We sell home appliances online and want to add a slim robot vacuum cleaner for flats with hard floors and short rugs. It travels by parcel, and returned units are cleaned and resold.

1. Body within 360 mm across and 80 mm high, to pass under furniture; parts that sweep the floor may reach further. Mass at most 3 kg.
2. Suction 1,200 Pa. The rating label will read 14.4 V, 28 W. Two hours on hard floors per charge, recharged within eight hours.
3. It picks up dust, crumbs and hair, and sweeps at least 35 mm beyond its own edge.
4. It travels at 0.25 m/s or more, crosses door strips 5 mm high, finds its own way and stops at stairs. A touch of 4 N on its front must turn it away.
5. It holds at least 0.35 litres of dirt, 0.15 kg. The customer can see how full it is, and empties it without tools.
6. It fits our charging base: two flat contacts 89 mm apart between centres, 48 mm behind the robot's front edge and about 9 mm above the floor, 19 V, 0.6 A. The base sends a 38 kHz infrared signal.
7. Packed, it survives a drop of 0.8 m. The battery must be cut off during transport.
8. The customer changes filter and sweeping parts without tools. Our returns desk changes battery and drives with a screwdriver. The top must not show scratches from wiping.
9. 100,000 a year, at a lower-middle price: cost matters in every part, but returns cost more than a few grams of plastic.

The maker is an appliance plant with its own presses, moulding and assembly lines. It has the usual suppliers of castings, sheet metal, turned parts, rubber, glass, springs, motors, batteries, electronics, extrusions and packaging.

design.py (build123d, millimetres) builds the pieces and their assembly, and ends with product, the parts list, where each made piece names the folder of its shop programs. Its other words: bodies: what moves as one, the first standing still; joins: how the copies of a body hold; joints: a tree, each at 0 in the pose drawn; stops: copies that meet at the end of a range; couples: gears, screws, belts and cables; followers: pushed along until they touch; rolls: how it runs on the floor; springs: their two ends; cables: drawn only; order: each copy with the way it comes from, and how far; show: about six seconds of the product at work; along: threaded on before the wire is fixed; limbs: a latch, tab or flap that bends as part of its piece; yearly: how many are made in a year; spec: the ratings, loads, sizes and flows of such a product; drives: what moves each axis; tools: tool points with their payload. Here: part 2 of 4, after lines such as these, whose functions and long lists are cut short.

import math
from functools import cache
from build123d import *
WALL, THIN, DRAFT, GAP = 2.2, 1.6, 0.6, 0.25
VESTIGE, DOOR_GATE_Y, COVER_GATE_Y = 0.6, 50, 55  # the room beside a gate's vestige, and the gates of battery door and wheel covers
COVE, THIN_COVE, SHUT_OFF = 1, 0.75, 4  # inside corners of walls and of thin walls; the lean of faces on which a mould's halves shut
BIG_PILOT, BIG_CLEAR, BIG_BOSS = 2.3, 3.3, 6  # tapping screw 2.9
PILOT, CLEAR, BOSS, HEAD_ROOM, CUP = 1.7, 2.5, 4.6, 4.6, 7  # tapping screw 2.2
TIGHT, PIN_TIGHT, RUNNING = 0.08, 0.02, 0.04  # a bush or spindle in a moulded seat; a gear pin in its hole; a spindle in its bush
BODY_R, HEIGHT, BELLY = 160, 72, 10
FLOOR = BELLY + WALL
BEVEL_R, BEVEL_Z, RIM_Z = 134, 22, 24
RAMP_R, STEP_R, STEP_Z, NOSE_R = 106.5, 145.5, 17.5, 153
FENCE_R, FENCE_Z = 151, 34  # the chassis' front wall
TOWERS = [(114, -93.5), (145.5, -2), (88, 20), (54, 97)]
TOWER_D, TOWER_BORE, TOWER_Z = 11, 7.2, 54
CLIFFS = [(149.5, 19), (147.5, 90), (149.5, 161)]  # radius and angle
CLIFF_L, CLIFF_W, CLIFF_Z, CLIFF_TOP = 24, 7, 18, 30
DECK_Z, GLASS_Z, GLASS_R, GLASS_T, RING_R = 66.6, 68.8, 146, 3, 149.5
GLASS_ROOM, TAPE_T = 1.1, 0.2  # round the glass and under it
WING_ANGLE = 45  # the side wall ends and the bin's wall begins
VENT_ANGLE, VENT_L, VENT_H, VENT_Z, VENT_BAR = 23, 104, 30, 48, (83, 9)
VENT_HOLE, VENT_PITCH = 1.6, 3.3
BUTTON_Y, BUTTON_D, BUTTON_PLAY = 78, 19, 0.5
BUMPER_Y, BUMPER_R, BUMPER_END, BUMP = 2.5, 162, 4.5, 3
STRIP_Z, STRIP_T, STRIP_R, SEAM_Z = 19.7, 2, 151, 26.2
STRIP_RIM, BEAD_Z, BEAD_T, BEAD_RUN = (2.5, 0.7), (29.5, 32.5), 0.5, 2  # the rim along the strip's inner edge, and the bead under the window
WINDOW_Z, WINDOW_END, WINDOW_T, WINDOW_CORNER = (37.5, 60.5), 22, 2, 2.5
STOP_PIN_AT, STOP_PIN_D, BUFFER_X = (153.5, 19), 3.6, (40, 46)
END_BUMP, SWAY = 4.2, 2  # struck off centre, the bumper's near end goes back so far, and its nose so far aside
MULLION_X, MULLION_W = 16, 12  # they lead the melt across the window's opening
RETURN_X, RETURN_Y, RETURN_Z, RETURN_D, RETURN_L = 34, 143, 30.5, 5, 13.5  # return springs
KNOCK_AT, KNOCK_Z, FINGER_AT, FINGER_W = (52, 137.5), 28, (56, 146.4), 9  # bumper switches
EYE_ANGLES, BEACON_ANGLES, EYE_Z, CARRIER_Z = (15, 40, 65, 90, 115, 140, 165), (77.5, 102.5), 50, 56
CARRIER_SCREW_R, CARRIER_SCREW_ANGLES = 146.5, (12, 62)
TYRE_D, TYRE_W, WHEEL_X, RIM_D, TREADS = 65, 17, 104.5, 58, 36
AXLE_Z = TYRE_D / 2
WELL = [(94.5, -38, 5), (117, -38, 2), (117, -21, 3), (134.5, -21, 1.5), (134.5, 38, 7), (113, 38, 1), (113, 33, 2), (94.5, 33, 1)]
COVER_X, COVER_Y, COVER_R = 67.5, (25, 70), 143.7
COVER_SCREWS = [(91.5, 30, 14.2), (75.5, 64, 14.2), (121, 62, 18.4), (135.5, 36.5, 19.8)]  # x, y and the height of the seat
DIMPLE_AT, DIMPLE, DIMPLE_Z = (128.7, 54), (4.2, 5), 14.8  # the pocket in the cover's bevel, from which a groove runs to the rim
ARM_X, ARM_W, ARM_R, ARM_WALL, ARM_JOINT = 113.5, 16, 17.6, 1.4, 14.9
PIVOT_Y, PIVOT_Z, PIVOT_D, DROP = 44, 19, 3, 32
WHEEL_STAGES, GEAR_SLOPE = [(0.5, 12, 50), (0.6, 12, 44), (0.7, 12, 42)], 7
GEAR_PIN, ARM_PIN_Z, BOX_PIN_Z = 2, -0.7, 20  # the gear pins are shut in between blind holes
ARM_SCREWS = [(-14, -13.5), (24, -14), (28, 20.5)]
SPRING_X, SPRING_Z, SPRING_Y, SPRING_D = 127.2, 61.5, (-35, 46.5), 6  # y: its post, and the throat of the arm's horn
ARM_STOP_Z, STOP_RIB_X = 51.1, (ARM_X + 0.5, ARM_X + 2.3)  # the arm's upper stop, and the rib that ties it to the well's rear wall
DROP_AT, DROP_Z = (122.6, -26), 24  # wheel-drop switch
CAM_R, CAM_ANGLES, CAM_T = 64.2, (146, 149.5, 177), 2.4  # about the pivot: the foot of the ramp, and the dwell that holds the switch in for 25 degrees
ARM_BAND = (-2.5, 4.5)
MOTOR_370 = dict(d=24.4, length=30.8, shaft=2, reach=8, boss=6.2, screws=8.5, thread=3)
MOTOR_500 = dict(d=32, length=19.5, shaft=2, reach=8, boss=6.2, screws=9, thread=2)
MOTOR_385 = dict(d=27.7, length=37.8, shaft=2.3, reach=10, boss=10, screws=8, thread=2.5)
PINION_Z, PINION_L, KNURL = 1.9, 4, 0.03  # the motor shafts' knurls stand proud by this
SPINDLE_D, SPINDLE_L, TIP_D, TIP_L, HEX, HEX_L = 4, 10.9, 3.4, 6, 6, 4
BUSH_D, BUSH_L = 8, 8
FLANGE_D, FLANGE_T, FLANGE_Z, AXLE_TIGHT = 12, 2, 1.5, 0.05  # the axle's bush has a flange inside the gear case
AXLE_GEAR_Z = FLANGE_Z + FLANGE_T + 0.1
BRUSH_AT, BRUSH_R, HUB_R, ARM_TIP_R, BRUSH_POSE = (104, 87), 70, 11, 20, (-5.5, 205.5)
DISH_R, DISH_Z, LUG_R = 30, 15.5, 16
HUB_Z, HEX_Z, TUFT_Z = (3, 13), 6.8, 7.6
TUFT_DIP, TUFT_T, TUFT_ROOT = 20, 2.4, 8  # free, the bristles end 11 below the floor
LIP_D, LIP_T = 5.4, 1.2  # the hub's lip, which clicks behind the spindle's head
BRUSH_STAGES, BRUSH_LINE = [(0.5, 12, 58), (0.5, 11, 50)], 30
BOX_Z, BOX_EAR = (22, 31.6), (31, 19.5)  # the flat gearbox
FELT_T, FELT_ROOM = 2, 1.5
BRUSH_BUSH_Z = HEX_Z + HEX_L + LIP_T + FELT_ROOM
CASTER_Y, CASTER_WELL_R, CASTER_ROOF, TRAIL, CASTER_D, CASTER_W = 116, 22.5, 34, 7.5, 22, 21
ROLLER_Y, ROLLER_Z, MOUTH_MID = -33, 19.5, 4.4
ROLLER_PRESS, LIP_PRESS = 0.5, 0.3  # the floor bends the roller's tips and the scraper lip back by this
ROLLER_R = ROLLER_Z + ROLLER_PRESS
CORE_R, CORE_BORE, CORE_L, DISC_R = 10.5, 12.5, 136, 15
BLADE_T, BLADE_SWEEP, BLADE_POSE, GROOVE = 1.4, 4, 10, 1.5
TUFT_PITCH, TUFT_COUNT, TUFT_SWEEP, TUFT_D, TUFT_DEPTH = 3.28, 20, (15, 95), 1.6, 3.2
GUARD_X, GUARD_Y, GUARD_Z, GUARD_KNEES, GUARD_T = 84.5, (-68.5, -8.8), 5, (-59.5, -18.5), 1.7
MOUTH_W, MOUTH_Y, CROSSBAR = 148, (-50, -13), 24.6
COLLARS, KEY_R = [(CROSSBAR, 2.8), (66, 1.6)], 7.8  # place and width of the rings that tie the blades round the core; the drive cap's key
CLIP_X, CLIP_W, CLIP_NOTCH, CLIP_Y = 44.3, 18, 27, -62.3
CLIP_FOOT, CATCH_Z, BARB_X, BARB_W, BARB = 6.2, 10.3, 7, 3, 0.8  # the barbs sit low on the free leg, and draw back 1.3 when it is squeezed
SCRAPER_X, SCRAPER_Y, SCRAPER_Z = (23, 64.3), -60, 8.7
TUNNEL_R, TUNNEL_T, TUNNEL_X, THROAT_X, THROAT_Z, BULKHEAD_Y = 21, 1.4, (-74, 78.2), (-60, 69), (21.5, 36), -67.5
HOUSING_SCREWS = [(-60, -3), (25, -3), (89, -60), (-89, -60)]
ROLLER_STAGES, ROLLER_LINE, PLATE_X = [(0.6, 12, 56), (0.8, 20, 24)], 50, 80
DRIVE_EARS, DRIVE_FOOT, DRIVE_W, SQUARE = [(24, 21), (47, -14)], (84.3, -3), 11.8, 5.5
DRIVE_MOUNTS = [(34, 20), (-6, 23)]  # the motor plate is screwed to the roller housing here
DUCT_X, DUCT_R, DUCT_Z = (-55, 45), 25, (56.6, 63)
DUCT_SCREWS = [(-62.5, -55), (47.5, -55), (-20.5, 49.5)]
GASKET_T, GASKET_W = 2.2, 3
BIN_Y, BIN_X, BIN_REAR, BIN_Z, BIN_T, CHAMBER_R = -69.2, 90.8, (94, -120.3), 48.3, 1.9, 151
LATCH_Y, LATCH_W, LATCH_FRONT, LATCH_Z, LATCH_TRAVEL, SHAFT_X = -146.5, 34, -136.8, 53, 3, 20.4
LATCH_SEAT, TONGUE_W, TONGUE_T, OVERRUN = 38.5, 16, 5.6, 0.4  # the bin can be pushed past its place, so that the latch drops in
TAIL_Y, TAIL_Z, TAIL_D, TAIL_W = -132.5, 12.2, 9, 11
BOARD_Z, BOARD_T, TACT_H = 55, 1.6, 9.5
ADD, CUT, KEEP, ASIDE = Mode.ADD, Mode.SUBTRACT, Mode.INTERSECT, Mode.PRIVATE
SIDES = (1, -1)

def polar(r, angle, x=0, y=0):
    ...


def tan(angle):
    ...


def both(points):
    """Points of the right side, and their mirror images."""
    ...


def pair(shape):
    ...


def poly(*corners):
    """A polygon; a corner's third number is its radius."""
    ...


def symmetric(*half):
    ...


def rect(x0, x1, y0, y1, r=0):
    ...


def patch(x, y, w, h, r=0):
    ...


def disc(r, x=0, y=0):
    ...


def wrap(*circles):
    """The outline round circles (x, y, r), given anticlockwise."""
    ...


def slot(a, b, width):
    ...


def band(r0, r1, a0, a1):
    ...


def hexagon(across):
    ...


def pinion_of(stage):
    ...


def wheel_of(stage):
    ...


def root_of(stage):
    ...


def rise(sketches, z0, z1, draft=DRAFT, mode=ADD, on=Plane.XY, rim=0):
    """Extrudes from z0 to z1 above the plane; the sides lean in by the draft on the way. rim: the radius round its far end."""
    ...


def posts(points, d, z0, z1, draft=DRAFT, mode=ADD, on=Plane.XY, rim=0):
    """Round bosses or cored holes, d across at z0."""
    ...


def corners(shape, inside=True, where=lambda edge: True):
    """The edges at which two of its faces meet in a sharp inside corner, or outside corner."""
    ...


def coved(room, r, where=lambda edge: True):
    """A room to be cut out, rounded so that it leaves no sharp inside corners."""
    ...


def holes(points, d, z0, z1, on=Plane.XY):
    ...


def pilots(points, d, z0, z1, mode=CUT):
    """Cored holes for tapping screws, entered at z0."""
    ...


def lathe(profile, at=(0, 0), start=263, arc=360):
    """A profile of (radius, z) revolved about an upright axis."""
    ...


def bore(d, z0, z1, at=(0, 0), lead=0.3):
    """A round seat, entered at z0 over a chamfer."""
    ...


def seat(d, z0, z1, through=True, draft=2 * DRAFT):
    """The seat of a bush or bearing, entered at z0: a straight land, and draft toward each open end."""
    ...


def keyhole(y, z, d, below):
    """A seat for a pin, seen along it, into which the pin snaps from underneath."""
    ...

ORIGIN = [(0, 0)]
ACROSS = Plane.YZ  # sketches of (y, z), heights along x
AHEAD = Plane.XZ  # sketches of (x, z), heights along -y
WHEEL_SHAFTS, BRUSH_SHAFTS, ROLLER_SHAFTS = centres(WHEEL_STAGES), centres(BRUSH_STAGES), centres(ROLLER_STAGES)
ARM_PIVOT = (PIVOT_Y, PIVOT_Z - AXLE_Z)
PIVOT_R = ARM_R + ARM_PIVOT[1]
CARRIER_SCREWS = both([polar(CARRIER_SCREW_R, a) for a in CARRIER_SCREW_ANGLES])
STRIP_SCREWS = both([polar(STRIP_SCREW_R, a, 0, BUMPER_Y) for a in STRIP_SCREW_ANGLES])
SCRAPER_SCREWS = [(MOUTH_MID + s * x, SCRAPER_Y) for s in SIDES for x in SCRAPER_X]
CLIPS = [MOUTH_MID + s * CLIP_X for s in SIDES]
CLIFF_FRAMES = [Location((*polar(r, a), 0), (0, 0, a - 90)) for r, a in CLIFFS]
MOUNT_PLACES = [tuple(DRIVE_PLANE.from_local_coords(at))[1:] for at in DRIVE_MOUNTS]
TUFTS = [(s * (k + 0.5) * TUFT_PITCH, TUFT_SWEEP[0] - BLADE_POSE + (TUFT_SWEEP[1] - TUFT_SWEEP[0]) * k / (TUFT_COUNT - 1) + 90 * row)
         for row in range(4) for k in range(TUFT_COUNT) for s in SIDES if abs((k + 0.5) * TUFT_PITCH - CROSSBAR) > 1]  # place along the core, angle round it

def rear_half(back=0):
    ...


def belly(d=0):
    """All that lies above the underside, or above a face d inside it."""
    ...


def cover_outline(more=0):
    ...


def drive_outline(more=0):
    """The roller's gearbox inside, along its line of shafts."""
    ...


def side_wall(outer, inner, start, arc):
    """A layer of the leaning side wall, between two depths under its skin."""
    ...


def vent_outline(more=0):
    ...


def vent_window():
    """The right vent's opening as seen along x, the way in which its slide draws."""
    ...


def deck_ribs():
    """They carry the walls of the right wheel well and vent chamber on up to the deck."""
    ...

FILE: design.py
def make_top_frame():
    skin = BODY_R - (DECK_Z - RIM_Z) * tan(DRAFT)
    with BuildPart() as frame:
        add(lathe([(0, DECK_Z), (RING_R - 1.3, DECK_Z), (RING_R - 1.2, GLASS_Z + 1), (RING_R, GLASS_Z + 1), (RING_R - 0.1, HEIGHT), (GLASS_R + GLASS_ROOM + 0.4, HEIGHT), (GLASS_R + GLASS_ROOM, HEIGHT - 0.4), (GLASS_R + GLASS_ROOM, GLASS_Z), (0, GLASS_Z)]))
        add(lathe([(RING_R - 1.5, GLASS_Z + 1), (153.3, GLASS_Z + 1), (skin - WALL, DECK_Z), (skin, DECK_Z), (skin - 0.1, GLASS_Z, 3), (154.5, HEIGHT, 6), (RING_R - 1.5, HEIGHT)], start=180, arc=180))
        add(lathe([(RING_R - 2, DECK_Z), (FENCE_R - 0.1, DECK_Z), (FENCE_R + 0.1, CARRIER_Z + 0.2), (NOSE_R - 0.1, CARRIER_Z + 0.2), (NOSE_R - 0.3, GLASS_Z + 1), (RING_R - 2, GLASS_Z + 1)], start=0, arc=180))  # ledge and skirt under the bumper
        add([side_wall(0, WALL, a, WING_ANGLE - 0.1) for a in (180, 360 - WING_ANGLE + 0.1)])
        rise(vent_window(), -BODY_R - 1, BODY_R + 1, 0, CUT, ACROSS)
        posts(both(TOWERS), BIG_BOSS, TOWER_Z, GLASS_Z + 1.2, -DRAFT)
        add(pair(deck_ribs()))
        posts(ORIGIN, 2 * (GLASS_R + GLASS_ROOM), GLASS_Z, HEIGHT, 0, CUT)
        pilots(both(TOWERS), BIG_PILOT, TOWER_Z, DECK_Z)
        rise([patch(0, -40, 2 * COVER_X, 1.4), patch(0, 20, 2 * COVER_X, 1.4)], DECK_Z + 1, DECK_Z - 1.4, 0)  # ribs that keep the duct down
        rise(pair(patch(DROP_AT[0] - 2.6, DROP_AT[1] + 1.2, 2.4, 7)), DECK_Z + 1, DROP_Z + SWITCH_T + 0.1)  # fins that keep the lift switches down
        posts([(0, BUTTON_Y)], BUTTON_D + 2 * THIN, GLASS_Z - 1, HEIGHT - 0.2, 0)
        add(bore(BUTTON_D + 0.5, DECK_Z, HEIGHT, (0, BUTTON_Y), 0.8), mode=CUT)
        rise(rect(-TONGUE_W / 2 - 0.5, TONGUE_W / 2 + 0.5, LATCH_FRONT - TONGUE_T, LATCH_FRONT + 0.8), DECK_Z - 1, HEIGHT, 0, CUT)  # catch of the bin's latch
    return frame.part


def glass_outline(less=0):
    return disc(GLASS_R - less) - disc(BUTTON_D / 2 + THIN + GLASS_ROOM + less, 0, BUTTON_Y)


def make_glass_tape():
    """Double-sided foam tape."""
    with BuildPart() as tape:
        rise(glass_outline(1), 0, TAPE_T, 0)
    return tape.part


def make_side_vent():
    length, high = VENT_BAR
    bar = lambda more: slot((high / 2 - length / 2, VENT_Z), (length / 2 - high / 2, VENT_Z), high + 2 * more)
    off_line = lambda u, v, half: math.hypot(max(abs(u) - half, 0), v)
    grid = [((i + j % 2 / 2) * VENT_PITCH, j * VENT_PITCH * math.sqrt(3) / 2) for i in range(-16, 16) for j in range(-4, 5)]
    spots = [(u, VENT_Z + v) for u, v in grid if off_line(u, v, (length - high) / 2) > high / 2 + 1.1 and off_line(u, v, (VENT_L - VENT_H) / 2) < VENT_H / 2 - 3.3]
    layer = lambda outline, outer, inner: rise(outline, BODY_R - 20, BODY_R + 2, 0, ASIDE, ACROSS)[0] & side_wall(outer, inner, -25, 50)
    with BuildPart() as vent:
        add(layer(vent_outline(), 0.5, WALL + 0.1))
        add(layer(vent_outline(2.2) - vent_outline(-1.5), WALL, WALL + 1.3))  # flange
        add(layer(bar(0), 0, 1))
        holes(spots, VENT_HOLE, BODY_R - 15, BODY_R + 1, ACROSS)
    return vent.part


def make_button():
    """Its stem is a light push fit on the start switch's plunger; the top frame then keeps it on."""
    r, tip, flange = BUTTON_D / 2, BOARD_Z + BOARD_T + TACT_H, DECK_Z - BUTTON_PLAY
    with BuildPart() as button:
        add(lathe([(0, HEIGHT - 0.2), (r, HEIGHT - 0.2, 0.8), (r + 0.06, flange), (r + 2, flange), (r + 2, flange - 1.4), (r - 1.5, flange - 1.4), (r - 1.6, HEIGHT - 2),
                   (2.9, HEIGHT - 2), (2.8, tip - 3), (0, tip - 3)]))
        add(bore(3.5 - PIN_TIGHT, tip - 3, tip), mode=CUT)
        posts(ORIGIN, 2.4, tip, HEIGHT - 2, 1, CUT)
    return button.part


# ---------------------------------------------------------------- bumper

def ahead_of(y):
    return Solid.make_box(400, 200, 100, Plane((-200, y, 0)))


def window_band(inner, outer, more, end):
    """A layer of the bumper's band; its edges lean, so that it draws forward."""
    (z0, z1), lean = WINDOW_Z, tan(7)
    edge = lambda r: more - (BUMPER_R - r) * lean
    ring = lathe([(inner, z0 - edge(inner)), (outer, z0 - edge(outer)), (outer, z1 + edge(outer)), (inner, z1 + edge(inner))], (0, BUMPER_Y), 0, 180)
    ends = rect(end, 2 * BUMPER_R, z0 - more - 0.2, z1 + more + 0.2, WINDOW_CORNER)
    return ring & rise(ends, -2 * BUMPER_R, 2 * BUMPER_R, 0, ASIDE, ACROSS)[0]


def make_bumper():
    r, inner, (z0, z1) = BUMPER_R, BUMPER_R - 2, WINDOW_Z
    back = r - WINDOW_T - 1.2
    section = [(inner, SEAM_Z), (r - 0.5, SEAM_Z), (r, SEAM_Z + 0.6), (r, 67.6, 3), (156, HEIGHT - 0.25, 6), (RING_R + 1, HEIGHT), (RING_R + 1, 70.25), (155, 70), (inner, 66.3),
               (inner, z1 + 2.6), (back, z1 + 1.6), (back, z0 - 1.6), (inner, z0 - 2.6)]
    with BuildPart() as bumper:
        for x, y in STRIP_SCREWS:
            rise(patch(x, SEAM_Z + 3, BOSS + 0.2, 8), 2.6 - y, -r - 4, -DRAFT, on=AHEAD)  # screw bosses
        rise([patch(x, KNOCK_Z + SWITCH_T / 2, FINGER_W, 2) for x, _ in both([FINGER_AT])], -FINGER_AT[1], -r, -1, on=AHEAD)  # fingers for the switches
        seats = [(s * RETURN_X, RETURN_Z) for s in SIDES]
        posts(seats, RETURN_D + 0.4, -RETURN_Y - RETURN_L, -r - 4, -1, on=AHEAD)
        peg = (RETURN_D + TIGHT) / 2 - RETURN_SPRING["wire"]
        add([Pos(x, RETURN_Y + RETURN_L, z) * Rot(90, 0, 0) * lathe([(0, -1), (peg, -1), (peg, 1.2), (peg - 0.7, 3.5), (0, 3.5)]) for x, z in seats])  # they grip the springs' end coils
        rise(disc(r - 1, 0, BUMPER_Y), SEAM_Z, HEIGHT, 0, KEEP)
        add(lathe(section, (0, BUMPER_Y), 0, 180) & ahead_of(BUMPER_END))
        bead = [(r - 0.5, BEAD_Z[0] - 0.5), (r + BEAD_T, BEAD_Z[0] + 0.5), (r + BEAD_T, BEAD_Z[1] - 0.5), (r - 0.5, BEAD_Z[1] + 0.5)]
        run_out = math.sqrt(r ** 2 - (WINDOW_END - BEAD_RUN - BUMPER_Y) ** 2)
        flanks = symmetric((run_out, WINDOW_END - BEAD_RUN), (run_out - r * tan(DRAFT), WINDOW_END + r))  # the bead's ends run out along the mould's pull
        add(lathe(bead, (0, BUMPER_Y), 0, 180) & rise(flanks, SEAM_Z, z0, 0, ASIDE)[0])
        add(window_band(r - WINDOW_T, r + 1, 0.15, WINDOW_END - 0.3), mode=CUT)
        add(window_band(r - WINDOW_T / 2, r + 1, VESTIGE, WINDOW_END) & rise(patch(0, z1, 7, 4), 2 - r, -r - 5, -DRAFT, ASIDE, AHEAD)[0], mode=CUT)  # room for the stub of the window's gate
        mullions = rise([patch(s * MULLION_X, r, MULLION_W, 40) for s in SIDES], 0, HEIGHT, 0, ASIDE)
        add(window_band(back - 1, r + 1, -3, WINDOW_END + 6) - mullions, mode=CUT)
        add([bore(PILOT, SEAM_Z, SEAM_Z + 6, at, 0.2) for at in STRIP_SCREWS], mode=CUT)
    return bumper.part


def make_bumper_window():
    with BuildPart() as window:
        add(window_band(BUMPER_R - WINDOW_T, BUMPER_R, 0, WINDOW_END))
    return window.part


def make_bumper_strip():
    r, top = BUMPER_R, STRIP_Z + STRIP_T
    with BuildPart() as strip:
        add(lathe([(STRIP_R - 5, STRIP_Z), (r - 1.2, STRIP_Z), (r, STRIP_Z + 1.2), (r - 0.1, SEAM_Z), (r - 1.9, SEAM_Z), (r - 2, top), (STRIP_R - 5, top)], (0, BUMPER_Y), 0, 180))
        posts(STRIP_SCREWS, CUP, top - 1, SEAM_Z)
        rise(band(STRIP_R - 1, STRIP_R + STRIP_RIM[0], 0, 180), STRIP_Z, STRIP_Z - STRIP_RIM[1], 20)
        rise(patch(0, r, 0.6, 20), STRIP_Z - 1, STRIP_Z + 0.4, 0, CUT)  # seam line
        rise(patch(0, r, 13, 10), SEAM_Z - VESTIGE, SEAM_Z + 1, -DRAFT, CUT)  # room for the stub of the bumper's gate
        rise(disc(STRIP_R), BELLY, FENCE_Z, 0, CUT)
        rise(rear_half(-END_BUMP - 0.4) + rect(-r - 5, r + 5, -5, BUMPER_END), STRIP_Z - STRIP_RIM[1], FENCE_Z, -DRAFT, CUT)
        notches = [Pos(0, END_BUMP / 2) * f * patch(0, -3, CLIFF_L + 6 + END_BUMP * abs(polar(1, a)[0]) + SWAY * polar(1, a)[1], CLIFF_W + 10.6 + BUMP * polar(1, a)[1], 3) for f, (_, a) in zip(CLIFF_FRAMES, CLIFFS)]
        rise(notches + [disc(LUG_R + 6, *at) for at in both([BRUSH_AT])], BELLY, top + 0.1, 0, CUT)
        add([lathe([(0, top - 1), (STOP_PIN_D / 2, top - 1), (STOP_PIN_D / 2, RIM_Z + 0.2), (STOP_PIN_D / 2 - 0.4, RIM_Z + 0.7), (0, RIM_Z + 0.7)], at) for at in both([STOP_PIN_AT])])
        buffers = [(patch(s * x, r - 10, THIN, 30) & disc(r - 1, 0, BUMPER_Y)) - disc(NOSE_R, 0, BUMP) for s in SIDES for x in BUFFER_X]
        rise(buffers, top - 0.5, RIM_Z + 1)  # they take a knock on the chassis' nose
        posts(STRIP_SCREWS, HEAD_ROOM, STRIP_Z - STRIP_RIM[1], SEAM_Z - 1.6, mode=CUT)
        holes(STRIP_SCREWS, CLEAR, STRIP_Z, FENCE_Z)
    return strip.part


def make_sensor_carrier():
    """The curved wall behind the bumper's window; the sensors slide into its notches."""
    with BuildPart() as carrier:
        rise(band(FENCE_R - 0.2, NOSE_R, 8, 172), FENCE_Z, CARRIER_Z)
        rise([slot(at, [v * (FENCE_R - 1.5) / CARRIER_SCREW_R for v in at], 6) for at in CARRIER_SCREWS], FENCE_Z, FENCE_Z + THIN, 0)
        rise([Rot(0, 0, a) * patch(FENCE_R + 1, 0, 8, 12.3) for a in EYE_ANGLES + BEACON_ANGLES], 2 * EYE_Z - CARRIER_Z, CARRIER_Z + 1, -DRAFT, CUT)
        fingers = [f * rect(s * 6.5 - 1.8, s * 6.5 + 1.8, -2.2, FENCE_R + 0.6 - r) for f, (r, _) in zip(CLIFF_FRAMES, CLIFFS) for s in SIDES]
        rise(fingers + [patch(x, y + 4, 6, 11) & disc(FENCE_R + 1) for x, y in both([KNOCK_AT])], FENCE_Z, FENCE_Z + THIN, 0)  # they keep drop sensors and switches down
        rise([f * patch(s * 6.5, -0.6, 2.4, 2.4) for f in CLIFF_FRAMES for s in SIDES], FENCE_Z, CLIFF_TOP + 1.3, 1)
        holes(CARRIER_SCREWS, CLEAR, FENCE_Z, FENCE_Z + THIN)
    return carrier.part

# ---------------------------------------------------------------- wheel modules
# The arm is drawn about the axle, with x ahead, y up and z outboard from its inner face.

ARM_SHAFTS = [polar(u, GEAR_SLOPE) for u in WHEEL_SHAFTS]
ARM_MOTOR_SCREWS = [polar(MOTOR_370["screws"], GEAR_SLOPE + s * 90, *ARM_SHAFTS[2]) for s in (-1, 1)]


def arm_outline(less=0):
    return wrap((0, 0, ARM_R - less), (*ARM_PIVOT, PIVOT_R - less), *[(*at, 5.2 - less) for at in ARM_MOTOR_SCREWS], (*ARM_SHAFTS[1], 15.2 - less))


def arm_ears():
    return [slot(at, (at[0] * 0.9, at[1] * 0.85), 5.2) for at in ARM_SCREWS]


def arm_room(less=0):
    return arm_outline(ARM_WALL + less) - [disc(2.5 + less, *at) for at in ARM_SCREWS] - disc(PIVOT_R - 0.6 + less, *ARM_PIVOT)


def arm_cam():
    """The fin that holds the lift switch in until the wheel hangs nearly free."""
    foot, start, end = CAM_ANGLES
    ramp = poly(polar(50, foot), polar(CAM_R - 2.2, foot), polar(CAM_R, start), polar(50, start))
    heel = poly(polar(50, end), polar(CAM_R, end), polar(CAM_R - 4.5, end + 3.5), polar(50, end + 3.5))
    return Pos(*ARM_PIVOT) * (ramp + band(50, CAM_R, start, end) + heel) - rect(-7, ARM_R, 0, 2 * ARM_R)


def arm_horn():
    """The spring's hook drops over it; it leans forward by more than the arm swings."""
    return Pos(SPRING_Y[1], SPRING_Z - AXLE_Z) * poly((-1.5, -13), (6, -13), (2.5, -3), (0, -1.2), (0, 0.4), (2.6, 3), (1, 3.9), (-2.5, 0.5))


def arm_band():
    return rect(*ARM_BAND, -ARM_R - 0.7, 1 - ARM_R)


@cache
def make_right_arm():
    seat_z = FLANGE_Z + FLANGE_T - BUSH_L
    with BuildPart() as arm:
        rise(arm_outline() + arm_ears() + arm_band() + rect(-4, 4, ARM_R - 2, ARM_STOP_Z - AXLE_Z), ARM_JOINT, 0)
        rise(arm_horn(), 2 * (SPRING_X - ARM_X) - ARM_JOINT, ARM_JOINT, 0)
        rise(arm_cam(), ARM_JOINT - CAM_T, ARM_JOINT, 0)
        rise(arm_room(), ARM_JOINT, FLANGE_Z, mode=CUT, rim=THIN_COVE)
        posts(ORIGIN, BUSH_D + 5.4, 0, seat_z)
        posts(ARM_SHAFTS[:1], 4.6, 1, 5.2)
        posts(ARM_SHAFTS[1:2], 4.6, 1, 2, 0)
        add(seat(BUSH_D - AXLE_TIGHT, FLANGE_Z, seat_z, draft=DRAFT), mode=CUT)  # tight over its whole length
        posts(ARM_SHAFTS[:2], 4.6, 0, ARM_PIN_Z - 1, 2)
        holes(ARM_SHAFTS[:2], GEAR_PIN - PIN_TIGHT, ARM_PIN_Z, 6)
        holes(ARM_SHAFTS[2:], MOTOR_370["boss"] + 0.1, -1, 2)
        posts(ARM_SHAFTS[2:], MOTOR_370["boss"] + 0.7, FLANGE_Z + 1, FLANGE_Z, 0, CUT)  # keeps the rounded corner off the motor's hole
        holes(ARM_MOTOR_SCREWS, 3.2, -1, 2)
        for z in (0, ARM_JOINT):
            posts([ARM_PIVOT], PIVOT_D + 0.3, z, ARM_JOINT / 2, mode=CUT)
        pilots(ARM_SCREWS, PILOT, ARM_JOINT, ARM_JOINT - 6.5)
        posts(ARM_SCREWS, 2.2, 0, 6.5, mode=CUT)
    return arm.part


@cache
def make_right_arm_lid():
    with BuildPart() as lid:
        rise(arm_outline() + arm_ears() + arm_band(), ARM_JOINT, ARM_W, 0)
        rise(arm_room(0.1), ARM_JOINT - 0.5, ARM_JOINT, 0)  # lapped joint
        posts(ARM_SHAFTS[1:2], 4.6, ARM_JOINT, 9)
        add(bore(6.2, ARM_JOINT - 0.5, ARM_W + 1), mode=CUT)
        holes(ARM_SHAFTS[:2], GEAR_PIN + 0.1, 0, ARM_PIN_Z + ARM_W + 0.1)
        holes([ARM_PIVOT], PIVOT_D + 0.2, 0, ARM_W)
        holes(ARM_SCREWS, CLEAR, 0, ARM_W)
    return lid.part


def pivot_core(mode):
    """The pivot pin's way in from outboard, and its holes; the inner one is blind."""
    at, mouth = [(PIVOT_Y, PIVOT_Z)], ARM_X + ARM_W + 2.9
    return posts(at, PIVOT_D - AXLE_TIGHT, ARM_X - 3, ARM_X + 1, 0, mode, ACROSS) + posts(at, PIVOT_D, ARM_X + 1, mouth, 0, mode, ACROSS) + posts(at, PIVOT_D + 0.3, mouth, BODY_R, -DRAFT, mode, ACROSS)


@cache
def make_right_wheel_cover():
    lug = wrap((PIVOT_Y, PIVOT_Z, 4), (PIVOT_Y - 4, BELLY + 0.6, 0.5), (PIVOT_Y + 6, BELLY + 0.6, 0.5))
    touch = polar(PIVOT_R, DROP - 90, PIVOT_Y, PIVOT_Z)
    with BuildPart() as cover:
        rise(cover_outline(), BELLY - 1, RIM_Z, 0)
        add(Pos(0, 0, WALL) * belly(), mode=CUT)
        rise(poly(*WELL), BELLY - 2, RIM_Z, 0, CUT)
        rise(poly(polar(-20, DROP, *touch), touch, (touch[0] - 20, touch[1])), ARM_X - 0.3, ARM_X + ARM_W + 0.3, 0, CUT, ACROSS)  # the arm's lower stop
        for x in ((ARM_X - 4.4, ARM_X - 0.3), (ARM_X + ARM_W + 0.3, ARM_X + ARM_W + 3.2)):
            add(rise(lug, *x, 0, ASIDE, ACROSS)[0] & rise(rect(*x, 0, BODY_R), BELLY, RIM_Z, mode=ASIDE)[0])  # pivot lugs
        for x, y, z in COVER_SCREWS:
            posts([(x, y)], CUP - 0.4, z, BELLY - 0.5, -DRAFT)
        rise(patch(DIMPLE_AT[0] - 1, DIMPLE_AT[1], DIMPLE[0] + 1, DIMPLE[1] + 3, 2), DIMPLE_Z + THIN, BELLY, -DRAFT)
        add(belly(), mode=KEEP)
        rise(patch(*DIMPLE_AT, *DIMPLE, 1.5), DIMPLE_Z, BELLY, -2, CUT)
        rise(rect(DIMPLE_AT[0], COVER_R, DIMPLE_AT[1] - 1, DIMPLE_AT[1] + 1), DIMPLE_Z + 1, BELLY, -2, CUT)
        for x, y, z in COVER_SCREWS:
            posts([(x, y)], HEAD_ROOM - 0.1, z - THIN, BELLY - 1, -DRAFT, CUT)
        holes(COVER_SCREWS, CLEAR, BELLY, RIM_Z)
        pivot_core(CUT)
    return cover.part


def mirrored(right, about):
    with BuildPart() as left:
        add(right)
        mirror(about=about, mode=Mode.REPLACE)
    return left.part


def make_left_arm():
    return mirrored(make_right_arm(), Plane.XY)


def make_left_arm_lid():
    return mirrored(make_right_arm_lid(), Plane.XY)


def make_left_wheel_cover():
    return mirrored(make_right_wheel_cover(), Plane.YZ)


def make_wheel_hub():
    """About the axle, z outboard from the tyre's middle."""
    r, half, outboard = RIM_D / 2, TYRE_W / 2, ARM_X + AXLE_GEAR_Z - WHEEL_X
    boss, head = outboard - BUSH_L - 0.2, outboard - SPINDLE_L
    with BuildSketch() as pockets:
        Circle(r - 1.8)
        Circle(5.2, mode=CUT)
        with PolarLocations(r / 2, 6, 30):
            Rectangle(r, 1.3, mode=CUT)  # ribs
        fillet(pockets.vertices(), 1.5 * COVE)
    with BuildPart() as hub:
        add(lathe([(0, boss), (5, boss), (6, boss - 0.5), (r - 6, boss - 0.5), (r - 1.5, half), (r - 0.1, half), (r, 0), (r - 0.1, -half), (0, -half)], start=270))
        rise(pockets.sketch, half, 2 - half, mode=CUT, rim=COVE)
        rise(hexagon(HEX - 0.06), head, head - 3, 0, CUT)
        posts(ORIGIN, 7.2, head - 3, -half - 1, -DRAFT, CUT)
        holes(ORIGIN, SPINDLE_D - 0.1, -half, half)
    return hub.part


def make_tyre():
    r, half, base, pitch = TYRE_D / 2, TYRE_W / 2, TYRE_D / 2 - 1.5, 360 / TREADS
    with BuildPart() as tyre:
        add(lathe([(RIM_D / 2 - 0.1, -half), (base, -half), (base, -1), (r - 0.3, -1), (r - 0.3, 1), (base, 1), (base, half), (RIM_D / 2 - 0.1, half), (RIM_D / 2, 0)]))
        block = lambda s: [(base - 0.5, s * 0.9), (r, s * 0.9), (r, s * (half - 0.8)), (r - 0.8, s * half), (base - 0.5, s * half)]
        add([lathe(block(s), start=pitch * (k + s / 4 - 0.3), arc=0.6 * pitch) for s in SIDES for k in range(TREADS)])
    return tyre.part


def make_spindle():
    """Wheel axle, brush spindle and caster stem: a hexagon head, a running shank and a knurled tip."""
    r, tip, end = (SPINDLE_D - RUNNING) / 2, TIP_D / 2, SPINDLE_L + TIP_L
    with BuildPart() as spindle:
        add(lathe([(0, -HEX_L), (HEX / 2 - 0.2, -HEX_L), (HEX * 0.6, 0.6 - HEX_L), (HEX * 0.6, 0), (r, 0), (r, SPINDLE_L - 0.6), (tip, SPINDLE_L), (tip, end - 0.4), (tip - 0.3, end), (0, end)]))
        rise(hexagon(HEX), -HEX_L, end, 0, KEEP)
    return spindle.part


def web(stage, hub, z0, z1, thick):
    """Cores a gear wheel out from both faces, to a web between hub and rim."""
    ring = disc(root_of(stage) - 1.4) - disc(hub)
    rise(ring, z0, (z0 + z1 - thick) / 2, 0, CUT)
    rise(ring, z1, (z0 + z1 + thick) / 2, 0, CUT)


def cluster(wheel, pinion, wheel_z, pinion_z, pin):
    """A wheel and the next stage's pinion in one piece, to turn on a pin."""
    with BuildPart() as gear:
        rise(wheel_of(wheel), *wheel_z, 0)
        web(wheel, pinion[0] * (pinion[1] / 2 + 1.3) + 0.4, *wheel_z, 1.6)
        rise(pinion_of(pinion), *pinion_z, 0)
        holes(ORIGIN, pin + 0.15, min(wheel_z + pinion_z), max(wheel_z + pinion_z))
    return gear.part


def make_first_gear():
    return cluster(*WHEEL_STAGES[:2], (2.2, 5), (5, 8.8), GEAR_PIN)


def make_second_gear():
    return cluster(*WHEEL_STAGES[1:], (5.4, 8.6), (8.6, 14.2), GEAR_PIN)


def make_axle_gear():
    with BuildPart() as gear:
        rise(wheel_of(WHEEL_STAGES[2]), 9.1, 14.1, 0)
        web(WHEEL_STAGES[2], 4, 9.1, 14.1, 2)
        posts(ORIGIN, 8, 9.1, AXLE_GEAR_Z)
        posts(ORIGIN, 6, 14.1, ARM_W, 0)
        add(bore(TIP_D - TIGHT, AXLE_GEAR_Z, ARM_W + 1), mode=CUT)
    return gear.part


def motor_pinion(stage, shaft):
    with BuildPart() as pinion:
        rise(pinion_of(stage), 0, PINION_L, 0)
        add(bore(shaft, PINION_L, -1, lead=0.2), mode=CUT)
    return pinion.part


def make_motor_pinion():
    return motor_pinion(WHEEL_STAGES[0], MOTOR_370["shaft"])


def make_roller_pinion():
    return motor_pinion(ROLLER_STAGES[0], MOTOR_385["shaft"])


# ---------------------------------------------------------------- side brushes
# The gearbox is drawn about the spindle, with x toward its motor.

BOX_EARS = [(BOX_EAR[0], s * BOX_EAR[1]) for s in SIDES]


def box_outline(more=0):
    output, middle, motor = (0, 0, 13.2 + more), (BRUSH_SHAFTS[0], 0, 15.5 + more), (BRUSH_SHAFTS[1], 0, 12.5 + more)
    return wrap(output, middle, motor, middle)


def box_flange():
    return box_outline(1.5) + slot(*BOX_EARS, 5.6)


def make_brush_gearbox():
    (z0, z1), foot = BOX_Z, BRUSH_BUSH_Z
    with BuildPart() as box:
        rise(box_outline(1.5), z1 - 2, z0, rim=THIN_COVE + 1.5)
        rise(box_flange(), z1 - 2, z1, 1)
        rise(box_outline(), z1, z0 + 1.5, mode=CUT, rim=THIN_COVE)
        posts(ORIGIN, BUSH_D + 3.3, z0 + 1, foot)
        fillet(corners(box.part, where=lambda edge: edge.center().Z < z0 + 1), THIN_COVE)
        posts([(BRUSH_SHAFTS[0], 0)], 4, z0 + 1, z0 + 1.8, 0)
        add(seat(BUSH_D - TIGHT, foot, z0 + 1.5), mode=CUT)
        posts([(BRUSH_SHAFTS[0], 0)], 4.6, z0, BOX_PIN_Z - 1, 2)
        holes([(BRUSH_SHAFTS[0], 0)], GEAR_PIN - PIN_TIGHT, BOX_PIN_Z, z1)
        holes(BOX_EARS, CLEAR, z0, z1)
    return box.part


def make_brush_gearbox_lid():
    z, motor = BOX_Z[1], BRUSH_SHAFTS[1]
    screws = [(motor, s * MOTOR_500["screws"]) for s in SIDES]
    with BuildPart() as lid:
        rise(box_flange(), z, z + THIN, 0)
        rise(box_outline(-0.1) - box_outline(-1.3), z - 0.5, z, 0)  # lapped joint
        posts([(BRUSH_SHAFTS[0], 0)], 4.6, z - 0.6, z, 0)
        holes([(BRUSH_SHAFTS[0], 0)], GEAR_PIN + 0.1, z - 1, z + 0.5)
        holes([(motor, 0)], MOTOR_500["boss"] + 0.1, z - 1, z + THIN)
        holes(screws, 2.2, z - 1, z + THIN)
        holes(BOX_EARS, CLEAR, z, z + THIN)
    return lid.part


def make_brush_gear():
    return cluster(*BRUSH_STAGES, (28.2, 30.8), (24, 28.2), GEAR_PIN)


def make_spindle_gear():
    foot = HEX_Z + HEX_L + SPINDLE_L
    with BuildPart() as gear:
        rise(wheel_of(BRUSH_STAGES[1]), 24.2, foot + TIP_L, 0)
        web(BRUSH_STAGES[1], 3.5, 24.2, foot + TIP_L, 1.6)
        posts(ORIGIN, 7, 24.2, foot - 0.1, 0)
        add(bore(TIP_D - TIGHT, foot - 0.1, foot + TIP_L + 1), mode=CUT)
    return gear.part


def make_brush_tuft(on_floor=True):
    """A fan of nylon bristles, along x from the hub's axis. It is made straight; the floor bends it until its end lies flat."""
    root, tip, strands, half = 2.4, 6, 8, TUFT_T / 2
    length = (BRUSH_R - ARM_TIP_R) * (1 if on_floor else polar(1, TUFT_DIP)[0])
    along = lambda u, v: polar(v, 90 - TUFT_DIP, *polar(u, -TUFT_DIP, ARM_TIP_R, TUFT_Z))
    bend = (along(1, 0)[1] - half) / (1 - polar(1, TUFT_DIP)[0])
    arc = lambda v: [polar(bend - v, 270 - TUFT_DIP * t, *along(1, bend)) for t in (1, 0.5, 0)]
    comb = []
    for k in range(strands):
        low, high = 2 * k / strands - 1, 2 * (k + 1) / strands - 1
        comb += [(length - 0.5 * abs(low), tip * low + 0.15), (length - 0.5 * abs(high), tip * high - 0.15), (0.15 * length, (root + 0.15 * (tip - root)) * high)]
    with BuildSketch() as side:
        with BuildLine():
            if on_floor:
                Polyline(along(1, half), along(-TUFT_ROOT, half), along(-TUFT_ROOT, -half), along(1, -half))
                Polyline(arc(half)[2], (BRUSH_R + 1, TUFT_T), (BRUSH_R + 1, 0), arc(-half)[2])
                for s in SIDES:
                    ThreePointArc(*arc(s * half))
            else:
                Polyline(along(BRUSH_R, half), along(-TUFT_ROOT, half), along(-TUFT_ROOT, -half), along(BRUSH_R, -half), close=True)
        make_face()
    with BuildPart() as tuft:
        rise(Pos(ARM_TIP_R, 0) * poly((-TUFT_ROOT - 1, -root), (1, -root), *comb[:-1], (1, root), (-TUFT_ROOT - 1, root)), -RIM_Z, RIM_Z, 0)
        rise(side.sketch, -tip - 1, tip + 1, 0, KEEP, AHEAD)
    return tuft.part


def make_brush_hub():
    (z0, z1), lip = HUB_Z, HEX_Z + HEX_L
    arm = poly((6, -5.8), (ARM_TIP_R, -3.9, 0.8), (ARM_TIP_R, 3.9, 0.8), (6, 5.8))
    back = poly((0, z0), (ARM_TIP_R + 1, z0), (ARM_TIP_R + 1, TUFT_Z + 2.3), (HUB_R + 1, z1 - 0.2), (0, z1 - 0.2))
    with BuildPart() as hub:
        add(lathe([(0, z0), (6, z0 + 0.5, 14), (HUB_R, z0 + 3, 2.5), (HUB_R - 0.1, z1), (0, z1)]))
        upper = rise(arm, TUFT_Z, z1, 8, ASIDE)[0] & rise(back, -HUB_R, HUB_R, 0, ASIDE, AHEAD)[0]
        add([Rot(0, 0, 120 * k) * upper for k in range(3)])
        rise([Rot(0, 0, 120 * k) * arm for k in range(3)], TUFT_Z, TUFT_Z - 2.8, 12)
        rise(disc(HUB_R - 2.2) - disc(5.8), z1, z0 + 4, 2, CUT)
        holes(ORIGIN, 13, lip + LIP_T, z1)
        rise(hexagon(HEX - 0.1), lip, HEX_Z - 0.5, 0, CUT)  # grips the spindle's hexagon
        add(bore(LIP_D, lip + LIP_T, lip - 1, lead=0.5), mode=CUT)
        add([Rot(0, 0, 120 * k) * make_brush_tuft(on_floor=False) for k in range(3)], mode=CUT)
    return hub.part


def make_felt_seal():
    with BuildPart() as seal:
        rise(disc(5.2) - disc(SPINDLE_D / 2 - 0.15), 0, FELT_T, 0)
    return seal.part


# ---------------------------------------------------------------- caster

def make_caster_fork():
    """About the swivel; the roller trails toward -y."""
    low, high, half, roof = 8, 26, CASTER_W / 2 + 0.5, CASTER_D + 1
    front = CASTER_D / 2 + 1 - TRAIL
    bowl = lambda d: Solid.make_loft([Wire.make_circle(15.8 - d, Plane((0, -5, low + d), x_dir=(0, -1, 0))), Wire.make_circle(21.4 - d, Plane((0, 0, high + d / 2), x_dir=(0, -1, 0)))], ruled=True)
    with BuildPart() as fork:
        posts(ORIGIN, 50, low - 1, high + 1, 0)
        add(bowl(1.9), mode=CUT)
        rise(rect(-half - 1.8, half + 1.8, -30, front + 1.8), low, roof + 1.8)
        rise(patch(0, -TRAIL, 40, 6), low, CASTER_D / 2 + 3.3)
        rise([patch(0, 14, 1.4, 20), patch(0, 0, 44, 1.4)], low, roof + 1.4)
        add(bowl(0), mode=KEEP)
        posts(ORIGIN, 8, roof + 1, CASTER_ROOF)
        rise(rect(-half, half, -30, front), low - 1, roof, mode=CUT)
        rise(keyhole(-TRAIL, CASTER_D / 2, 3, low - 0.1), -14.2, 14.2, 0, CUT, ACROSS)
        add(bore(TIP_D - TIGHT, CASTER_ROOF, roof - 1), mode=CUT)
    return fork.part


def barrel(d, width, pin, crown):
    """A crowned roller about z."""
    r, half, waist = d / 2, width / 2, pin / 2 + 0.1
    with BuildSketch(Plane.XZ) as section:
        with BuildLine():
            ThreePointArc((r - crown, -half), (r, 0), (r - crown, half))
            Polyline((r - crown, half), (waist + half * tan(DRAFT), half), (waist, 0), (waist + half * tan(DRAFT), -half), (r - crown, -half))
        make_face()
    revolve(section.sketch, Axis.Z)


def make_caster_roller():
    with BuildPart() as roller:
        barrel(CASTER_D, CASTER_W, 3, 1.8)
        for s in SIDES:
            rise([band(3.4, CASTER_D / 2 - 3.4, 90 * k + 9, 90 * k + 81) for k in range(4)], s * CASTER_W / 2, s, 1, CUT)
    return roller.part


def make_tail_roller():
    with BuildPart() as roller:
        barrel(TAIL_D, TAIL_W, 2, 1.2)
    return roller.part


# ---------------------------------------------------------------- roller
# The roller's pieces are drawn about its axis, x, from the middle of the mouth; the first blade points to -z.

def chevron(thick, length):
    """A blade in plan: two straight arms and a round apex."""
    apex, end = BLADE_SWEEP + 0.5, -BLADE_SWEEP
    return poly((-length / 2, end - thick / 2), (0, apex - thick / 2, 70), (length / 2, end - thick / 2), (length / 2, end + thick / 2), (0, apex + thick / 2, 70 + thick), (-length / 2, end + thick / 2))


def tuft_place(x, angle):
    """At the foot of a tuft's hole, z outward."""
    return Pos(x, 0, 0) * Rot(180 - angle, 0, 0) * Pos(0, 0, CORE_R - TUFT_DEPTH)


def blade_cage(tips, collars):
    """Four blades and the collars that tie them, from the floor of their grooves out to these radii."""
    with BuildPart(mode=ASIDE) as cage:
        strip = rise(chevron(BLADE_T, 2 * COLLARS[1][0]), -ROLLER_R - 1, -5, 0, ASIDE)[0]
        add([Rot(90 * k, 0, 0) * strip for k in range(4)])
        for x, wide in both(COLLARS):
            posts(ORIGIN, 2 * collars, x - wide / 2, x + wide / 2, 0, on=ACROSS)
        holes(ORIGIN, 2 * (CORE_R - GROOVE), -CORE_L, CORE_L, ACROSS)
        posts(ORIGIN, 2 * tips, -CORE_L, CORE_L, 0, KEEP, ACROSS)
    return cage.part


def core_bore(side):
    """Half of the core's bore; the drive end has a keyway for its cap."""
    end = side * CORE_L / 2
    keyway = rise(Rot(0, 0, 30) * patch(0, 0, 2 * KEY_R, 2.2), end, end - 3, 0, ASIDE, ACROSS)
    return posts(ORIGIN, CORE_BORE, end, 0, 0.55, ASIDE, ACROSS) + (keyway if side > 0 else [])


def make_roller_core(drilled=True):
    half = CORE_L / 2
    with BuildPart() as core:
        posts(ORIGIN, 2 * CORE_R, -half, half, 0, on=ACROSS)
        add(blade_cage(CORE_R + 2, CORE_R + 1), mode=CUT)
        add(core_bore(1) + core_bore(-1), mode=CUT)
        if drilled:
            hole = lathe([(0, -TUFT_D / 2 / tan(59)), (TUFT_D / 2, 0), (TUFT_D / 2, TUFT_DEPTH + 1), (0, TUFT_DEPTH + 1)])
            add([tuft_place(*t) * hole for t in TUFTS], mode=CUT)
    return core.part


def make_roller_blade():
    """All four blades and their collars, moulded in one over the core."""
    with BuildPart() as blade:
        add(blade_cage(ROLLER_R, CORE_R))
        for s in SIDES:
            rise(disc(ROLLER_R + 1) - disc(ROLLER_Z - GUARD_Z - 3), s * CROSSBAR - 1.3, s * CROSSBAR + 1.3, 0, CUT, ACROSS)  # room for the guard's crossbars
    return blade.part


def make_roller_tuft():
    with BuildPart() as tuft:
        length = ROLLER_R - 0.07 - CORE_R + TUFT_DEPTH  # sheared to the blades' circle
        root = (TUFT_D + TIGHT) / 2  # the foot is round where the bristles are folded
        add(lathe([(0, 0), (root, 0, 0.6), (root, TUFT_DEPTH + 0.1), (TUFT_PITCH / 2 - 0.05, length), (0, length)]))
    return tuft.part


def core_plug():
    """The part of an end cap that is glued into the core's bore; z points out of the core."""
    posts(ORIGIN, CORE_BORE - RUNNING, 0, -7, 0.55)


def make_drive_cap():
    with BuildPart() as cap:
        add(lathe([(0, 0), (DISC_R - 1, 0), (DISC_R, 1), (DISC_R - 0.1, 4.6), (DISC_R - 1.7, 4.6), (DISC_R - 1.8, 1.8), (6, 1.8), (5.9, 4.6), (0, 4.6)]))
        core_plug()
        rise(Rot(0, 0, 30) * patch(0, 0, 2 * KEY_R - 0.3, 2), 0, -2.8, 0)
        posts(ORIGIN, CORE_BORE - 3.6, -7, -2, mode=CUT)
        rise(patch(0, 0, SQUARE + 0.2, SQUARE + 0.2), -0.2, 5, -1, CUT)
    return cap.part


def make_idle_plug():
    with BuildPart() as plug:
        posts(ORIGIN, 2 * CORE_R + 4, 0, 1.6, 0)
        core_plug()
        rise(disc(CORE_BORE / 2 - 1.4) - disc(3.2), -7, -1.2, mode=CUT)
        add(bore(3, 1.6, -8), mode=CUT)
    return plug.part


CAP_X, CAP_L, CAP_R = MOUTH_MID - CORE_L / 2 - 2, 12, 9


def make_bearing_cap():
    """Stands still; z points away from the roller, y up."""
    with BuildPart() as cap:
        posts(ORIGIN, 2 * DISC_R, 0, 2.6, 0)
        rise(disc(CAP_R) + rect(-CAP_R, CAP_R, -CAP_R, 0, 1), 2.6, CAP_L)
        rise(disc(CAP_R - 1.9) - disc(4.8), CAP_L, 2, mode=CUT)
        add(seat(6 - TIGHT, 0, 6, through=False), mode=CUT)
        posts(ORIGIN, 4.4, 6, CAP_L, -1, CUT)
    return cap.part


def arch(r, bottom, lean=1.5):
    """A half round over the roller's axis, with legs down to bottom that spread by lean."""
    foot = r + (ROLLER_Z - bottom) * tan(lean)
    with BuildSketch() as sketch:
        with BuildLine():
            ThreePointArc((ROLLER_Y - r, ROLLER_Z), (ROLLER_Y, ROLLER_Z + r), (ROLLER_Y + r, ROLLER_Z))
            Polyline((ROLLER_Y + r, ROLLER_Z), (ROLLER_Y + foot, bottom), (ROLLER_Y - foot, bottom), (ROLLER_Y - r, ROLLER_Z))
        make_face()
    return sketch.sketch


def vault(r, x0, x1, bottom, lean):
    """The arch along x, with ends that lean as its legs do."""
    ends = [(x0, ROLLER_Z), (x0 - (ROLLER_Z - bottom) * tan(lean), bottom), (x1 + (ROLLER_Z - bottom) * tan(lean), bottom), (x1, ROLLER_Z), (x1 - 0.3, ROLLER_Z + 25), (x0 + 0.3, ROLLER_Z + 25)]
    return rise(arch(r, bottom, lean), x0 - 2, x1 + 2, 0, ASIDE, ACROSS)[0] & rise(poly(*ends), 0, -BIN_Y, 0, ASIDE, AHEAD)[0]


def catch_windows(depth, mode):
    """The windows in the bulkhead's tongues, into which the guard's barbs spring."""
    return rise([patch(x + s * BARB_X, CATCH_Z + 1.7, BARB_W + 1.4, 3.4) for x in CLIPS for s in SIDES], 1 - BULKHEAD_Y, -BULKHEAD_Y - depth, 0, mode, AHEAD)


def mount_cores(mode):
    """The screw holes of the drive's mounts, and the pocket under the tall one."""
    y, z = MOUNT_PLACES[0]
    return posts(MOUNT_PLACES, PILOT + 0.05, PLATE_X, PLATE_X - 8.4, DRAFT, mode, ACROSS) + rise(rect(y - 0.9, y + 0.9, ROLLER_Z + TUNNEL_R + 2, z - 2.4), PLATE_X, PLATE_X - 8.4, 1, mode, ACROSS)


def make_roller_housing():
    (x0, x1), (t0, t1), bottom, face = TUNNEL_X, THROAT_X, BELLY + 1, BULKHEAD_Y
    top = DUCT_Z[0] - GASKET_W - 0.4
    with BuildPart() as housing:
        add(vault(TUNNEL_R + TUNNEL_T, x0 - 1.8, x1 + THIN, bottom, -DRAFT))
        add(vault(CAP_R + 2, -GUARD_X + 0.6, x0, FLOOR + 0.3, -DRAFT))
        rise(rect(t0 - 2, t1 + 2, face + 1, ROLLER_Y), ROLLER_Z, THROAT_Z[1] + 2)
        bulkhead = poly((face, FLOOR), (face + THIN, FLOOR), (face + THIN + 0.3, ROLLER_Z - 1), (face + 1.4, top), (face, top))
        add(rise(bulkhead, -GUARD_X, GUARD_X, 0, ASIDE, ACROSS)[0] & rise(symmetric((GUARD_X - 0.2, FLOOR), (GUARD_X, ROLLER_Z), (GUARD_X - 0.5, top)), 0, -BIN_Y, 0, ASIDE, AHEAD)[0])
        fillet(corners(housing.part, where=lambda edge: edge.geom_type == GeomType.LINE or edge.center().X < x0), THIN_COVE)
        tongue = poly((face, FLOOR), (face, CATCH_Z - 2), (face + THIN - 0.4, CATCH_Z - 2), (face + THIN - 0.05, CATCH_Z - 1.4), (face + THIN, FLOOR))
        for x in CLIPS:
            add(rise(tongue, x - CLIP_W, x + CLIP_W, 0, ASIDE, ACROSS)[0] & rise(patch(x, face, CLIP_NOTCH - 3, 10), FLOOR, 0, 2, ASIDE)[0])
        ears = [slot((x, y), (x, ROLLER_Y + TUNNEL_R - 2), 8) if y > ROLLER_Y else poly(*[(math.copysign(u, x), v, r) for u, v, r in ((70, face + 1, 0), (92.4, face + 1, 0), (92.4, y + 4, 3), (70, ROLLER_Y - TUNNEL_R + 2.5, 0))]) for x, y in HOUSING_SCREWS]
        rise(ears, ROLLER_Z, ROLLER_Z + 2, 0)
        posts(DUCT_SCREWS[:2], BOSS + 0.2, DUCT_Z[0] - THIN, ROLLER_Z, -DRAFT)
        for y, z in MOUNT_PLACES:
            column = rise(rect(PLATE_X - 10, PLATE_X + 1, y - BOSS / 2, y + BOSS / 2), z + BOSS / 2, ROLLER_Z + 1, -DRAFT, ASIDE)[0]
            add(column & Solid.make_box(20, 100, HEIGHT, Plane((PLATE_X - 20, -100, 0))))
        for room in (vault(TUNNEL_R, x0, x1, 0, 1), vault(CAP_R + 0.2, -GUARD_X + 2, x0 + 2, 0, 1)):
            add(coved(room, THIN_COVE, lambda edge: edge.center().Z > 1), mode=CUT)
        rise(arch(10.1, 0), x1 - 2, x1 + 3, 0, CUT, ACROSS)
        rise(rect(t0, t1, *THROAT_Z, 2), -face + 1, -ROLLER_Y, mode=CUT, on=AHEAD)
        catch_windows(3, CUT)
        mount_cores(CUT)
        holes(HOUSING_SCREWS, BIG_CLEAR, ROLLER_Z, ROLLER_Z + 2)
        pilots(DUCT_SCREWS[:2], PILOT, DUCT_Z[0] - THIN, DUCT_Z[0] - 10)
    return housing.part


def guard_profile(up=0):
    (y0, y1), (k0, k1) = GUARD_Y, GUARD_KNEES
    return poly((y0 - 1, BELLY - 1 + up), (k0, GUARD_Z + up, 6), (k1, GUARD_Z + up, 6), (y1 + 1, BELLY + up), (y1 + 1, RIM_Z), (y0 - 1, RIM_Z))


def clip_gap(foot):
    """Between the legs of the guard's spring clip."""
    return poly((CLIP_Y - 2.1, foot), (CLIP_Y - 2.1, CLIP_FOOT), (CLIP_Y - 1.9, 17.9, 0.7), (CLIP_Y - 0.1, 17.9, 0.7), (CLIP_Y + 0.1, CLIP_FOOT), (CLIP_Y + 0.1, foot))


def gear_notch(more=0):
    """In the guard's right end, for the roller's last gear."""
    z = GUARD_Z + GUARD_T - more
    return poly((ROLLER_Y - 6 - more / 2, z), (ROLLER_Y + 5 + more / 2, z), (ROLLER_Y + 15.5 + more, FLOOR), (ROLLER_Y - 11.5 - more, FLOOR))


def make_guard():
    (y0, y1), t, top = GUARD_Y, GUARD_T, FLOOR - 0.3
    profile = lambda up: rise(guard_profile(up), -GUARD_X - 1, GUARD_X + 1, 0, ASIDE, ACROSS)[0]
    clip = poly((CLIP_Y + 1.3, CLIP_FOOT), (CLIP_Y + 1.1, 19.1, 1.8), (CLIP_Y - 3.1, 19.1, 1.8), (CLIP_Y - 3.3, CLIP_FOOT)) - clip_gap(0)
    tip = BULKHEAD_Y + THIN - BARB
    barb = poly((CLIP_Y - 3, CLIP_FOOT), (CLIP_Y - 3.3, CLIP_FOOT), (CLIP_Y - 3.4, CATCH_Z + 0.1), (tip, CATCH_Z + 0.1), (tip, CATCH_Z + 0.6), (CLIP_Y - 3, CATCH_Z + 3.1))
    with BuildPart() as guard:
        rise(rect(-GUARD_X, GUARD_X, y0, y1, 1.5), top, GUARD_Z - 1)
        add(rise(rect(t - GUARD_X, GUARD_X - t, y0 + t, y1 - t), top, GUARD_Z, mode=ASIDE)[0] & profile(t), mode=CUT)
        posts(SCRAPER_SCREWS, CUP, GUARD_Z, SCRAPER_Z, 0)
        rise(patch(CAP_X - CAP_L - 1.2, ROLLER_Y, 2, 9), GUARD_Z + 1, ROLLER_Z - 3)  # keeps the bearing cap on
        rise([patch(x, ROLLER_Y, 1.3, 2 * TUNNEL_R + 2) for x in (TUNNEL_X[0], TUNNEL_X[1] + 0.9)], GUARD_Z + 1, ROLLER_Z - CAP_R)  # these shut the tunnel's ends
        holes([(ROLLER_Y, ROLLER_Z)], 20.2, TUNNEL_X[1], PLATE_X, ACROSS)
        rise(rect(MOUTH_MID - MOUTH_W / 2, MOUTH_MID + MOUTH_W / 2, *MOUTH_Y), 0, top, 0, CUT)
        add([s - profile(2.4) for s in rise([patch(MOUTH_MID + s * CROSSBAR, sum(MOUTH_Y) / 2, 1.4, MOUTH_Y[1] - MOUTH_Y[0]) for s in SIDES], 0, top, 0, ASIDE)])
        add(profile(0), mode=KEEP)
        rise(gear_notch(), PLATE_X, GUARD_X + 1, 0, CUT, ACROSS)
        rise([rect(x - CLIP_NOTCH / 2, x + CLIP_NOTCH / 2, y0 - 1, CLIP_Y + 0.1) for x in CLIPS], 0, top, -DRAFT, CUT)
        for x in CLIPS:
            add(rise(clip, x - CLIP_W, x + CLIP_W, 0, ASIDE, ACROSS)[0] & rise(patch(x, CLIP_Y, CLIP_W, 20), CLIP_FOOT, RIM_Z, SHUT_OFF, ASIDE)[0])
            for s in SIDES:
                rise(barb, x + s * BARB_X - BARB_W / 2, x + s * BARB_X + BARB_W / 2, 0, on=ACROSS)
            rise(poly((x - 5, CLIP_Y - 2.5), (x - 5, y0 + 1), (x - 4, y0), (x + 4, y0), (x + 5, y0 + 1), (x + 5, CLIP_Y - 2.5)), CLIP_FOOT, CATCH_Z - 2.5, 0)  # finger tab
            rise(patch(x, y0 + 1.2, 4, 1.2, 0.5), CLIP_FOOT - 0.6, CLIP_FOOT, 0)  # and its grip
            rise(poly((y1 - t + 0.2, top - 1), (y1 - 0.1, top - 1), (y1 + 0.1, FLOOR + 0.2), (y1 + 2.5, FLOOR + 0.2), (y1 + 2.5, FLOOR + 1.5), (y1 - t + 0.2, FLOOR + 1.5)), x - 5, x + 5, 0, on=ACROSS)  # front hook
        holes(SCRAPER_SCREWS, HEAD_ROOM, 0, SCRAPER_Z - 1.3)
        holes(SCRAPER_SCREWS, CLEAR, 0, FLOOR)
        rise([patch(x, ROLLER_Y - 2, 3.2, 21) for x in (4.5 - GUARD_X, GUARD_X - 3.4)], 0, GUARD_Z + 0.4, 0, CUT)
        add([s - profile(0.3) for s in rise([rect(x - 0.5, x + 0.5, y0 - 1, MOUTH_Y[0]) for x in (MOUTH_MID - MOUTH_W / 2, MOUTH_MID + MOUTH_W / 2)], 0, top, 0, ASIDE)], mode=CUT)
    return guard.part


def make_scraper_bar():
    """Clamps the rubber lip to the guard."""
    with BuildPart() as bar:
        strip = rect(MOUTH_MID - MOUTH_W / 2 + 1, MOUTH_MID + MOUTH_W / 2 - 1, SCRAPER_Y + 2, MOUTH_Y[0] - 2, 1)
        rise(strip + [slot((x, y), (x, y + 4), BOSS + 1) for x, y in SCRAPER_SCREWS], SCRAPER_Z, SCRAPER_Z + 1.8, 0)
        posts(SCRAPER_SCREWS, BOSS + 0.2, SCRAPER_Z + 1, SCRAPER_Z + 6.5)
        pilots(SCRAPER_SCREWS, PILOT, SCRAPER_Z, SCRAPER_Z + 7)
    return bar.part


def make_scraper_lip():
    y, half, seat_z, top = MOUTH_Y[0], MOUTH_W / 2 - 0.5, GUARD_Z + GUARD_T, SCRAPER_Z + 0.2
    with BuildPart() as lip:
        rise(poly((y - 6, seat_z), (y + 0.1, seat_z), (y + 0.2, -LIP_PRESS), (y + 0.9, -LIP_PRESS), (y + 1, seat_z), (y - 1, top), (y - 6, top)), MOUTH_MID - half, MOUTH_MID + half, 0, on=ACROSS)
        rise([patch(MOUTH_MID + s * CROSSBAR, y + 0.9, 1.8, 2) for s in SIDES], -1, top, 0, CUT)
    return lip.part


# The roller's gearbox is drawn on DRIVE_PLANE: about the roller's axis, x toward its motor, z outboard.

def drive_flange():
    return drive_outline(1.5) + [slot(at, (at[0] - 3, at[1] * 0.6), 5.4) for at in DRIVE_EARS]

def make_motor_plate():
    motor = ROLLER_SHAFTS[1]
    with BuildPart() as plate:
        rise(drive_flange() + [wrap((u, v, 3.2), (0.6 * u + 5, 0.4 * v, 5)) for u, v in DRIVE_MOUNTS], 0, 1.8, 0)
        rise(drive_outline(-0.1) - drive_outline(-1.1) - disc(14, motor, 0) - disc(12.5), 1.8, 2.6, 0)  # lapped joint
        posts(ORIGIN, 19.6, -2.6, 0, 0)
        posts(ORIGIN, 19.6, 0, 3.3, 1)
        add(seat(16 - TIGHT, 3.3, -1.7, through=False), mode=CUT)  # ball bearing 688
        posts(ORIGIN, 13.6, -1.7, -3, -5, CUT)
        posts([(ROLLER_SHAFTS[0], 0)], 7, 1, 3.4, 0)
        holes([(ROLLER_SHAFTS[0], 0)], 3, -1, 4)
        holes([(motor, 0)], MOTOR_385["boss"] + 0.1, -1, 3)
        holes([(motor, s * MOTOR_385["screws"]) for s in SIDES], 2.8, -1, 3)
        holes(DRIVE_EARS + DRIVE_MOUNTS, CLEAR, -1, 3)
    return plate.part


def make_roller_gearbox():
    """Drawn level, with x ahead and y up, since its foot stands on the chassis."""
    y, sole, middle, slope = DRIVE_FOOT[1] - ROLLER_Y, FLOOR + 2 - ROLLER_Z, DRIVE_FOOT[0] - PLATE_X, Rot(0, 0, ROLLER_LINE)
    with BuildPart() as box:
        rise(slope * drive_flange(), 1.8, DRIVE_W)
        rise(rect(y - 2.6, y + 2.6, sole, 11), 1.8, 2 * middle - 1.8)
        rise(slope * drive_outline(), 1.8, DRIVE_W - 1.5, mode=CUT, rim=THIN_COVE)
        holes([polar(ROLLER_SHAFTS[0], ROLLER_LINE)], 3.1, 0, DRIVE_W)
        rise(slope * Pos(ROLLER_SHAFTS[0], 0) * (disc(4) - disc(2.2)), DRIVE_W - 1.5, DRIVE_W - 1.1, 0, CUT)  # clears the vestige of the gear's gate
        pilots([tuple((slope * Pos(*at)).position) for at in DRIVE_EARS], PILOT, 1.8, DRIVE_W - 1.5)
        holes([(y, middle)], PILOT, 2 - sole, -8 - sole, AHEAD)
    return box.part


def make_roller_gear():
    with BuildPart() as gear:
        add(cluster(*ROLLER_STAGES, (7.5, 10.1), (3.6, 7.5), 3))
        rise(disc(5.6) - disc(3.3), 3.6, 8.3, 1, CUT)
    return gear.part
